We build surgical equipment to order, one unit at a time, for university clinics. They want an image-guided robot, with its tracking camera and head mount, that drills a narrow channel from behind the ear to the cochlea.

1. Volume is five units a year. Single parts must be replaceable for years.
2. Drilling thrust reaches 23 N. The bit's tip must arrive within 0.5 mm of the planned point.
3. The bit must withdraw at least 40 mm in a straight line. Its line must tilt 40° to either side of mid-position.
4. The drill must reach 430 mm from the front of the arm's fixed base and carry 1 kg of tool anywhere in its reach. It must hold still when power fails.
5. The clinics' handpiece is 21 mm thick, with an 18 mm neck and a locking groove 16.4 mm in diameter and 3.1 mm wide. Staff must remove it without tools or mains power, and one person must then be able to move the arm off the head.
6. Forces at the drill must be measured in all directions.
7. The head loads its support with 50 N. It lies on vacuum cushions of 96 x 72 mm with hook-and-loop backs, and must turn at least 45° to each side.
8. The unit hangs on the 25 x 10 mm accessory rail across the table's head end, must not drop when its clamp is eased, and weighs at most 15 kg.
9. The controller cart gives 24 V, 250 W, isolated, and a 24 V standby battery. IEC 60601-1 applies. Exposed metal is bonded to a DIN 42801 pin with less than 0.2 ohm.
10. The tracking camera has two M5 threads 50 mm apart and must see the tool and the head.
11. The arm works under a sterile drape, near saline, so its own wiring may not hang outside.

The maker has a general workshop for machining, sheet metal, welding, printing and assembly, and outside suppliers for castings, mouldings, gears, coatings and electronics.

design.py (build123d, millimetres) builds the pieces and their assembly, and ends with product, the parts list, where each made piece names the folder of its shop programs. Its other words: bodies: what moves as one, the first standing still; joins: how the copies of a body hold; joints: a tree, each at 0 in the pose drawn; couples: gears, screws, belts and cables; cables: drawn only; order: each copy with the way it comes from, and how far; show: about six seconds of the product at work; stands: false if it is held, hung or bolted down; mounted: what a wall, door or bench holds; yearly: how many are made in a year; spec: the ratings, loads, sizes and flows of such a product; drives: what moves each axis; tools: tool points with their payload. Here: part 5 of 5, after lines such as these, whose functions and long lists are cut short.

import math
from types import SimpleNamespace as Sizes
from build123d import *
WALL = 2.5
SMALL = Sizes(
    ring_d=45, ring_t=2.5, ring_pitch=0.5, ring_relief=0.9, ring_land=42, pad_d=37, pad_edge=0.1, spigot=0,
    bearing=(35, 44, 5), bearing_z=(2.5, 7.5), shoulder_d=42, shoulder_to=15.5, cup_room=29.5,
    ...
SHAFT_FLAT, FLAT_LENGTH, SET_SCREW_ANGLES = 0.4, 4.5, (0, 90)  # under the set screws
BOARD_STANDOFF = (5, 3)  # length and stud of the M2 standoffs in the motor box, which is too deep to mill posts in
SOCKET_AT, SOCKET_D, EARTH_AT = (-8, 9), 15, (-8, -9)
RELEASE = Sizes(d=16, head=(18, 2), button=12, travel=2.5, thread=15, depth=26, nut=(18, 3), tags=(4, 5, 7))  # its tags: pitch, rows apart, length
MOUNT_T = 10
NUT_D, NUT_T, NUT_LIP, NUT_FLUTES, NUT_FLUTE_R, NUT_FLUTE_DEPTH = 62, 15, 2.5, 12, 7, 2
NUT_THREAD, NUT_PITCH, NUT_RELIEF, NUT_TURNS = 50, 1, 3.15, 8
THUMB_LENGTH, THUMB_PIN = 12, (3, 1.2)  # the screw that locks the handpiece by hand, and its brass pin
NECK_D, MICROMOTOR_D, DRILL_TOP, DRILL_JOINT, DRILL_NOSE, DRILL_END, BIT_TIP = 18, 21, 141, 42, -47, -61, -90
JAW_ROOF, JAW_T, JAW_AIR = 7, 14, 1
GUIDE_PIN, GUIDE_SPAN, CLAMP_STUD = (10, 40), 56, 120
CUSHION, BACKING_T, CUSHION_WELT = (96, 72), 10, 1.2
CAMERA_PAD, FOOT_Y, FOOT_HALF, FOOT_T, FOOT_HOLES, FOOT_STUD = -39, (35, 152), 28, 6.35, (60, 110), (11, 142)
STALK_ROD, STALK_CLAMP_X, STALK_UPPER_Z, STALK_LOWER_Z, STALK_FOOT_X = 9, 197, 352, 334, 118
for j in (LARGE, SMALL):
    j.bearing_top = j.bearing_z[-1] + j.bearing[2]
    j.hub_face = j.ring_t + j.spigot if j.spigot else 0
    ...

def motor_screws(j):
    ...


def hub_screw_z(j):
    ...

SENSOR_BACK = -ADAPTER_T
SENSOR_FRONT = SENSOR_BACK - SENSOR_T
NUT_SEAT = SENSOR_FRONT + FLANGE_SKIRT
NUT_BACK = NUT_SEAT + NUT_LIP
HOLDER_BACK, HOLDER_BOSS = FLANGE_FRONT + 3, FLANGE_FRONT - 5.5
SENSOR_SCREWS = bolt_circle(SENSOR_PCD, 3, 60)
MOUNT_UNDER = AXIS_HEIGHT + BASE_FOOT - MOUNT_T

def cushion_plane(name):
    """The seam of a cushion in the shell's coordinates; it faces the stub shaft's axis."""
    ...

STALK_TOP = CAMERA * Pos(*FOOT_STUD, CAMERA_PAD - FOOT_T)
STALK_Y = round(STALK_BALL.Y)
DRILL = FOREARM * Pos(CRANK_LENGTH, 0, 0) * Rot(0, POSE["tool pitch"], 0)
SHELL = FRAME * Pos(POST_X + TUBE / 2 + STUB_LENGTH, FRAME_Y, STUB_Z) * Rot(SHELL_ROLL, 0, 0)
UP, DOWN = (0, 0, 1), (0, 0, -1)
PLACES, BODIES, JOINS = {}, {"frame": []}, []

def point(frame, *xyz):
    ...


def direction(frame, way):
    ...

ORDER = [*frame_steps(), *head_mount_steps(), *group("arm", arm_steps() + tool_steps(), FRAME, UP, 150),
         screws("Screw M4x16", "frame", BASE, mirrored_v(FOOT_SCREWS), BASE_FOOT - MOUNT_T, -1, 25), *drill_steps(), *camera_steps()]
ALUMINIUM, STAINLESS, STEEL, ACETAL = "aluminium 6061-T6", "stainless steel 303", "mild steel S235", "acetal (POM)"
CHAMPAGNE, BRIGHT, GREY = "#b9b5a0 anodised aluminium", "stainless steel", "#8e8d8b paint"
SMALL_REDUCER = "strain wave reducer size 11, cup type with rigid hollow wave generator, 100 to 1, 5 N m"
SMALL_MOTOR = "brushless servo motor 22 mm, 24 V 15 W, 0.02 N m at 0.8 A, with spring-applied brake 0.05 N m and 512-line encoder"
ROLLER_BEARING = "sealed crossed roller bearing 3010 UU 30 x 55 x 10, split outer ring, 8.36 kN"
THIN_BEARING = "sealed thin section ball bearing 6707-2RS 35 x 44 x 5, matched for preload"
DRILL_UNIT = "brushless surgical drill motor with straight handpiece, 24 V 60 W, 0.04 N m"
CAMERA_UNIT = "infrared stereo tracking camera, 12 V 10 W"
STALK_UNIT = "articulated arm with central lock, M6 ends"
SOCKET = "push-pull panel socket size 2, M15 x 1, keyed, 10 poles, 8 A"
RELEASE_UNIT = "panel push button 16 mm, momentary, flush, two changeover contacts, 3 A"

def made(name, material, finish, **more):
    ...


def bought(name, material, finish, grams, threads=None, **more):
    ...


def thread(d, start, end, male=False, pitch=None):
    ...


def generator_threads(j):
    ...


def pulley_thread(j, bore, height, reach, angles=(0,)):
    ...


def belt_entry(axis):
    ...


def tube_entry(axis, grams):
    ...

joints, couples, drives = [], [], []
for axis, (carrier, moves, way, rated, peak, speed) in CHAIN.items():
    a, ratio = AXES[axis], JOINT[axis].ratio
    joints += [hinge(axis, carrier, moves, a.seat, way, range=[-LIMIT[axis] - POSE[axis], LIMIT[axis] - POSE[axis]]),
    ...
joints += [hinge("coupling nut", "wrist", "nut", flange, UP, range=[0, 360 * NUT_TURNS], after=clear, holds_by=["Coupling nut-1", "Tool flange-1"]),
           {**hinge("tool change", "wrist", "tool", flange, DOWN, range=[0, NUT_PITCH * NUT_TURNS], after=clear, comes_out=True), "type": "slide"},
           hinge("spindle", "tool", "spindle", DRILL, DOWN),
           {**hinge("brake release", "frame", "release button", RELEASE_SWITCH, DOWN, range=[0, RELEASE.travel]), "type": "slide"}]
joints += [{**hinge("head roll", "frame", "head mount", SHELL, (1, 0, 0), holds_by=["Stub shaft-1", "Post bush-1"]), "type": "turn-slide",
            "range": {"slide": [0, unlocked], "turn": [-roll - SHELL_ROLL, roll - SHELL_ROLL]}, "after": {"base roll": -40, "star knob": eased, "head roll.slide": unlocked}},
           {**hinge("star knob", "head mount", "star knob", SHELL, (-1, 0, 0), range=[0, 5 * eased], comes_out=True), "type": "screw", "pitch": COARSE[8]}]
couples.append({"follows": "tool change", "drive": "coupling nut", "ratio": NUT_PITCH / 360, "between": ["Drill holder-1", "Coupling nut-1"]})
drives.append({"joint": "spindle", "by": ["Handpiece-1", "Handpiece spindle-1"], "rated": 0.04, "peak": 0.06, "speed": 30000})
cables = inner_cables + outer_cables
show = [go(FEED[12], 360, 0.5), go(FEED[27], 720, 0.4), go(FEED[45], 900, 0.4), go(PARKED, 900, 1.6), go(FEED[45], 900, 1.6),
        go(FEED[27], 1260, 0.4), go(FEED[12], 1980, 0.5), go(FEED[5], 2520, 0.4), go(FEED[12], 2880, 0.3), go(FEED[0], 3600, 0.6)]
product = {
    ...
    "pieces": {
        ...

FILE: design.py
        "Small bearing ring": made("Small bearing ring", STAINLESS, BRIGHT, threads=[thread(SMALL.ring_d, (0, 0, 0), (0, 0, SMALL.ring_t), True, SMALL.ring_pitch)]),
        "Small cup clamp": made("Small cup clamp", STAINLESS, BRIGHT),
        "Small input cap": made("Small input cap", ALUMINIUM, "aluminium"),
        "Small input shaft": made("Small input shaft", STAINLESS, BRIGHT),
        "Small motor plate": made("Small motor plate", ALUMINIUM, "aluminium"),
        "Small circular spline": bought(SMALL_REDUCER, "cast iron", "grey steel", 25),
        "Small flexspline": bought(SMALL_REDUCER, "alloy steel", "bright steel", 10),
        "Small wave generator": bought(SMALL_REDUCER, "bearing steel", "bright steel", 15, generator_threads(SMALL)),
        "Small motor stator": bought(SMALL_MOTOR, "steel", "black paint", 52, [thread(SMALL.motor_screw, (x, y, 0), (x, y, -4.5)) for x, y in motor_screws(SMALL)]),
        "Small motor rotor": bought(SMALL_MOTOR, "steel", "bright steel", 14),
        "Small motor brake": bought(SMALL_MOTOR, "steel", "zinc steel", 28),
        "Small motor encoder": bought(SMALL_MOTOR, "PBT-GF30", "black plastic", 6),
        "Small joint pulley": bought("timing pulley GT2, 32 teeth, 4 mm belt, bore 7, no hub, two set screws", "aluminium", "aluminium", 4.5, pulley_thread(SMALL, SMALL.shaft_d, 0, 8, SET_SCREW_ANGLES)),
        "Small motor pulley": bought("timing pulley GT2, 16 teeth, 4 mm belt, bore 3, one set screw", "aluminium", "aluminium", 2, pulley_thread(SMALL, SMALL.motor_shaft, hub_screw_z(SMALL), SMALL.pulley_hub[0] / 2)),
        "Small encoder ring": bought("magnetic encoder ring 36 x 40 x 2, one track, distance-coded marks", "stainless steel", "black rubber", 3),
        "Small encoder reader": bought("magnetic encoder probe 3 mm, 18 bit, SSI, 5 V", "PBT-GF30", "green plastic", 2),
        "Small guide tube": tube_entry("tool pitch", 1.1),
        "Small end bush": made("Small end bush", ACETAL, "white plastic"),
        "Small tube O-ring": {"bought": "ORING 4x1", "material": "rubber NBR", "finish": "black rubber"},
        "Small cable guard": made("Small cable guard", ALUMINIUM, "aluminium"),
        "Small input bearing outer ring": bought("sealed ball bearing MR117-2RS 7 x 11 x 3", "bearing steel", "ground steel", 0.5),
        "Small input bearing inner ring": bought("sealed ball bearing MR117-2RS 7 x 11 x 3", "bearing steel", "ground steel", 0.4),
        "Crossed roller bearing outer ring": bought(ROLLER_BEARING, "bearing steel", "ground steel", 70.7),
        "Thin-section bearing outer ring": bought(THIN_BEARING, "bearing steel", "ground steel", 8),
        "Nose bearing outer ring": bought("sealed ball bearing MR117-2RS 7 x 11 x 3", "bearing steel", "ground steel", 0.5),
        "Crossed roller bearing inner ring": bought(ROLLER_BEARING, "bearing steel", "ground steel", 49.3),
        "Thin-section bearing inner ring": bought(THIN_BEARING, "bearing steel", "ground steel", 7),
        "Nose bearing inner ring": bought("sealed ball bearing MR117-2RS 7 x 11 x 3", "bearing steel", "ground steel", 0.4),
        "Crossed roller bearing seal": bought(ROLLER_BEARING, "rubber NBR", "black rubber", 0.2),
        "Thin-section bearing seal": bought(THIN_BEARING, "rubber NBR", "black rubber", 0.2),
        "Base guide tube": tube_entry("base roll", 2),
        "Cable guard": made("Cable guard", ALUMINIUM, "aluminium"),
        "Cable tie": bought("cable tie 2.5 x 100, nylon, 80 N", "PA6", "white plastic", 0.1, flexible=True),
        "Wire clip": bought("self-adhesive wire clip 8 x 8, for 3 mm", "PA6", "white plastic", 0.2),
        "Wire seal": bought("single wire seal 3.9, for a 1.2 mm lead, NBR", "rubber NBR", "black rubber", 0.05),
        "Friction shim": bought("diamond-coated friction shim 27 x 11 x 0.1, 6 holes", "spring steel", "grey steel", 0.3),
        "Base roll belt": belt_entry("base roll"),
        "Shoulder belt": belt_entry("shoulder"),
        "Elbow belt": belt_entry("elbow"),
        "Forearm roll belt": belt_entry("forearm roll"),
        "Tool pitch belt": belt_entry("tool pitch"),
        "Drive board": made("Drive board", "FR4", "green plastic"),
        "Sensor adapter": made("Sensor adapter", STAINLESS, BRIGHT),
        "Tool flange": made("Tool flange", STAINLESS, BRIGHT),
        "Coupling nut": made("Coupling nut", ALUMINIUM, "#1d1d36 anodised aluminium", threads=[thread(NUT_THREAD, (0, 0, NUT_BACK - NUT_T), (0, 0, NUT_SEAT - NUT_RELIEF), False, NUT_PITCH)]),
        "Drill holder": made("Drill holder", STAINLESS, BRIGHT, threads=[thread(NUT_THREAD, (0, 0, HOLDER_BACK), (0, 0, HOLDER_BOSS), True, NUT_PITCH)]),
        "Marker": made("Marker", ALUMINIUM, "#161616 anodised aluminium"),
        "Marker lid": made("Marker lid", "PC", "black plastic"),
        "Header XH 7": bought("board header JST XH, 7 poles, top entry, 3 A", "PA6", "#ece8da plastic", 0.6),
        "Lead plug XH 7": bought("crimp plug JST XH, 7 poles, keyed, 3 A", "PA6", "white plastic", 0.7),
        "Header XH 5": bought("board header JST XH, 5 poles, top entry, 3 A", "PA6", "#ece8da plastic", 0.5),
        "Lead plug XH 5": bought("crimp plug JST XH, 5 poles, keyed, 3 A", "PA6", "white plastic", 0.6),
        "Header GH 5": bought("board header JST GH, 5 poles, top entry, 1 A", "PA6", "#ece8da plastic", 0.15),
        "Lead plug GH 5": bought("crimp plug JST GH, 5 poles, keyed, 1 A", "PA6", "white plastic", 0.15),
        "Header GH 4": bought("board header JST GH, 4 poles, top entry, 1 A", "PA6", "#ece8da plastic", 0.15),
        "Lead plug GH 4": bought("crimp plug JST GH, 4 poles, keyed, 1 A", "PA6", "white plastic", 0.15),
        "Bar": made("Bar", STEEL, GREY),
        "Knee": made("Knee", STEEL, GREY),
        "Post": made("Post", STEEL, GREY),
        "Post bush": made("Post bush", STEEL, GREY),
        "Cross tube": made("Cross tube", STEEL, GREY),
        "Riser": made("Riser", STEEL, GREY),
        "Tube cap": made("Tube cap", STEEL, GREY),
        "Riser cap": made("Riser cap", STEEL, GREY),
        "Saddle": made("Saddle", STEEL, GREY),
        "Fixed jaw": made("Fixed jaw", STEEL, GREY),
        "Crown plate": made("Crown plate", ALUMINIUM, "#d9dadc paint"),
        "Clamp jaw": made("Clamp jaw", STEEL, GREY, threads=[thread(8, (0, 0, JAW_T), (0, 0, 0))]),
        "Stub shaft": made("Stub shaft", STAINLESS, BRIGHT),
        "Head shell": made("Head shell", "ASA", "#d9dadc paint"),
        "Force sensor": bought("six-axis force-torque sensor 40 x 12.2, 80 N, 4 N m, CAN", "aluminium", BRIGHT, 50,
                               [t for x, y in SENSOR_SCREWS for t in (thread(2.5, (x, y, SENSOR_BACK), (x, y, SENSOR_BACK - 5)), thread(3, (x, y, SENSOR_FRONT), (x, y, SENSOR_FRONT + 6)))]),
        "Handpiece": bought(DRILL_UNIT, "stainless steel", "#77756f steel", 150),
        "Handpiece nose": bought(DRILL_UNIT, "stainless steel", "blackened steel", 6),
        "Handpiece spindle": bought(DRILL_UNIT, "stainless steel", BRIGHT, 45),
        "Drill bit": bought("stepped surgical twist drill 2.5 / 1.8 x 55, hardened", "stainless steel 420", BRIGHT, 1.6),
        "Infrared diode": {"bought": "LED 3", "finish": "clear"},
        "Marker plug": bought("push-pull socket with its cable plug, size 00, 5 poles", "brass", "chrome", 5),
        "Socket": bought(SOCKET, "brass", "chrome", 14, [thread(SOCKET_D, (0, 0, 0), (0, 0, -12), True, 1)]),
        "Socket nut": bought("panel nut M15 x 1", "brass", "chrome", 2, [thread(SOCKET_D, (0, 0, -WALL), (0, 0, -WALL - 2.5), False, 1)]),
        "Plug": bought("push-pull cable plug size 2, keyed, 10 poles, 8 A", "brass", "chrome", 28),
        "Earth pin": bought("equipotential pin DIN 42801, M6", "brass", "chrome", 6, [thread(6, (0, 0, 0), (0, 0, -10), True)]),
        "Thin nut M6": {"bought": "ISO4035 M6"},
        "Toothed washer M6": bought("toothed lock washer DIN 6797 A 6.4", "stainless steel", BRIGHT, 0.3),
        "Toothed washer M3": bought("toothed lock washer DIN 6797 A 3.2", "stainless steel", BRIGHT, 0.05),
        "Solder tag M6": bought("solder tag M6, straight", "brass, tinned", "tinned", 0.36),
        "Solder tag M3": bought("solder tag M3, straight", "brass, tinned", "tinned", 0.1),
        "Brake release switch": bought(RELEASE_UNIT, "stainless steel 304", BRIGHT, 13.7, [thread(RELEASE.d, (0, 0, 0), (0, 0, -RELEASE.thread), True, 1)]),
        "Brake release button": bought(RELEASE_UNIT, "stainless steel 304", BRIGHT, 2.3),
        "Brake release nut": bought("panel nut M16 x 1", "brass", "nickel", 2.4, [thread(RELEASE.d, (0, 0, 0), (0, 0, RELEASE.nut[1]), False, 1)]),
        "Blanking plug": bought("snap-in hole plug 14 mm, slotted head", "PA6", "#c4c1b6 plastic", 0.6, flexible=True),
        "Cable clip": bought("self-adhesive cable tie mount 20 x 10, with its tie", "PA6", "black plastic", 1),
        "Table rail": bought("operating table accessory rail 25 x 10, across the head end", "stainless steel 304", BRIGHT, 315, prop=True),
        "Clamp knob": bought("star knob 40, M8x120 stud, DIN 6336", "PA6-GF30", "black plastic", 67, [thread(8, (0, 0, -50), (0, 0, -CLAMP_STUD), True)]),
        "Lock nut M8": {"bought": "ISO7040 M8", "finish": BRIGHT},
        "Thumb screw": bought("knurled thumb screw M5x12 with brass pin, head 20 x 11.5", "stainless steel", BRIGHT, 16, [thread(5, (0, 0, 0), (0, 0, -THUMB_LENGTH), True)]),
        "Star knob": bought("star knob 46, M8x20 stud", "PA6-GF30", "black plastic", 40, [thread(8, (0, 0, 0), (0, 0, -20), True)]),
        "Knob washer": bought("large washer 8.4 x 30 x 2.5", "steel", "blackened steel", 13),
        "Forehead cushion": bought("vacuum bead cushion, forehead", "foam", "#7d7a76 rubber", 20),
        "Forehead cushion backing": bought("vacuum bead cushion, forehead", "TPU", "#d8d8d8 rubber", 25),
        "Forehead hook strip": bought("vacuum bead cushion, forehead", "PA6", "black plastic", 1),
        "Forehead hook tab": bought("vacuum bead cushion, forehead", "PA6", "black plastic", 0.4),
        "Temple cushion": bought("vacuum bead cushion, temple", "foam", "#7d7a76 rubber", 20),
        "Temple cushion backing": bought("vacuum bead cushion, temple", "TPU", "#d8d8d8 rubber", 25),
        "Temple hook strip": bought("vacuum bead cushion, temple", "PA6", "black plastic", 1),
        "Occiput cushion": bought("vacuum bead cushion, occiput", "foam", "#7d7a76 rubber", 20),
        "Occiput cushion backing": bought("vacuum bead cushion, occiput", "TPU", "#d8d8d8 rubber", 25),
        "Occiput hook strip": bought("vacuum bead cushion, occiput", "PA6", "black plastic", 1),
        "Skull model": bought("anatomical skull model, drilled", "PVC", "#d9cdb6 plastic", 600, prop=True),
        "Camera": bought(CAMERA_UNIT, "PC-ABS", "#dcdedd plastic", 850, [thread(5, (0, y, CAMERA_PAD), (0, y, CAMERA_PAD + 9)) for y in FOOT_HOLES]),
        "Camera plug": bought(CAMERA_UNIT, "PVC", "black plastic", 8),
        "Camera lens ring": bought(CAMERA_UNIT, "PC", "#4a4741 plastic", 10),
        "Camera lens": bought(CAMERA_UNIT, "glass", "#c9a845 plastic", 2),
        "Camera bezel": bought(CAMERA_UNIT, "aluminium", "chrome", 2),
        "Camera front panel": bought(CAMERA_UNIT, "PC-ABS", "#dcdedd plastic", 3),
        "Camera lamp": bought(CAMERA_UNIT, "PC", "black plastic", 0.1),
        "Camera screw": bought(CAMERA_UNIT, "steel", "blackened steel", 0.4),
        "Stalk lower arm": bought(STALK_UNIT, "stainless steel", "#55534f steel", 90, [thread(6, (STALK_FOOT_X, STALK_Y, MOUNT_UNDER + MOUNT_T), (STALK_FOOT_X, STALK_Y, MOUNT_UNDER + 1), True)]),
        "Stalk upper arm": bought(STALK_UNIT, "stainless steel", "#55534f steel", 90, [thread(6, point(STALK_TOP, 0, 0, 0), point(STALK_TOP, 0, 0, FOOT_T), True)]),
        "Stalk lock": bought(STALK_UNIT, "aluminium", "black paint", 40),
        "Standoff M3x12": bought("male-female hexagon standoff M3 x 12 + 6, brass", "brass", "brass", 2.7, [thread(3, (0, 0, 0), (0, 0, -6), True), thread(3, (0, 0, 12), (0, 0, 6))]),
        "Standoff M2.5x10": bought("male-female hexagon standoff M2.5 x 10 + 6, brass", "brass", "brass", 1.7, [thread(2.5, (0, 0, 0), (0, 0, -6), True), thread(2.5, (0, 0, 10), (0, 0, 4))]),
        "Standoff M2x5": bought("male-female hexagon standoff M2 x 5 + 3, brass", "brass", "brass", 0.5, [thread(2, (0, 0, 0), (0, 0, -BOARD_STANDOFF[1]), True), thread(2, (0, 0, BOARD_STANDOFF[0]), (0, 0, 0.8))]),
        "Countersunk screw M2.5x8": {"bought": "ISO10642 M2.5x8", "finish": BRIGHT},
        "Countersunk screw M2x8": {"bought": "ISO10642 M2x8", "finish": BRIGHT},
        "Countersunk screw M3x8": {"bought": "ISO10642 M3x8", "finish": BRIGHT},
        "Countersunk screw M4x30": {"bought": "ISO10642 M4x30", "finish": BRIGHT},
        "Dowel pin 2x6": {"bought": "ISO2338 2x6", "finish": BRIGHT},
        "Dowel pin 3x6": {"bought": "ISO2338 3x6", "finish": BRIGHT},
        "Dowel pin 3x10": {"bought": "ISO2338 3x10", "finish": BRIGHT},
        "Dowel pin 3x14": {"bought": "ISO2338 3x14", "finish": BRIGHT},
        "Dowel pin 4x12": {"bought": "ISO2338 4x12", "finish": BRIGHT},
        "Dowel pin 10x40": {"bought": "ISO2338 10x40", "finish": BRIGHT},
        "Screw M2.5x10": {"bought": "ISO4762 M2.5x10", "finish": BRIGHT},
        "Screw M2.5x12": {"bought": "ISO4762 M2.5x12", "finish": BRIGHT},
        "Screw M2.5x14": {"bought": "ISO4762 M2.5x14", "finish": BRIGHT},
        "Screw M2.5x16": {"bought": "ISO4762 M2.5x16", "finish": BRIGHT},
        "Screw M2.5x6": {"bought": "ISO4762 M2.5x6", "finish": BRIGHT},
        "Screw M2.5x8": {"bought": "ISO4762 M2.5x8", "finish": BRIGHT},
        "Screw M2x5": {"bought": "ISO4762 M2x5", "finish": BRIGHT},
        "Screw M2x6": {"bought": "ISO4762 M2x6", "finish": BRIGHT},
        "Screw M2x8": {"bought": "ISO4762 M2x8", "finish": BRIGHT},
        "Screw M2x20": {"bought": "ISO4762 M2x20", "finish": BRIGHT},
        "Screw M3x10": {"bought": "ISO4762 M3x10", "finish": BRIGHT},
        "Screw M3x12": {"bought": "ISO4762 M3x12", "finish": BRIGHT},
        "Screw M3x16": {"bought": "ISO4762 M3x16", "finish": BRIGHT},
        "Screw M3x6": {"bought": "ISO4762 M3x6", "finish": BRIGHT},
        "Screw M3x8": {"bought": "ISO4762 M3x8", "finish": BRIGHT},
        "Screw M4x16": {"bought": "ISO4762 M4x16", "finish": BRIGHT},
        "Screw M5x12": {"bought": "ISO4762 M5x12", "finish": BRIGHT},
        "Set screw M2x3": {"bought": "ISO4026 M2x3", "finish": BRIGHT},
        "Set screw M3x5": {"bought": "ISO4026 M3x5", "finish": BRIGHT},
    },
    "bodies": BODIES,
    "joins": JOINS,
    "joints": joints,
    "couples": couples,
    "drives": drives,
    "tools": [{"on": "Drill holder-1", "at": point(DRILL, 0, 0, BIT_TIP), "payload_kg": 1}],
    "cables": cables,
    "order": ORDER,
    "show": show,
    "stands": False,
    "mounted": ["Table rail-1"],
    "spec": {
        "grams": 5500 + 6800,
        "volts": 24, "watts": 250,
        "loads": [{"on": "Drill holder-1", "newtons": 23, "way": direction(DRILL, UP), "at": point(DRILL, 0, 0, 0)},  # thrust in the outer bone
                  {"on": "Head shell-1", "newtons": 50, "way": [0, 0, -1], "at": point(SHELL * cushion_plane("Temple").location, 0, 0, -BACKING_T)}],  # a head
    },
}
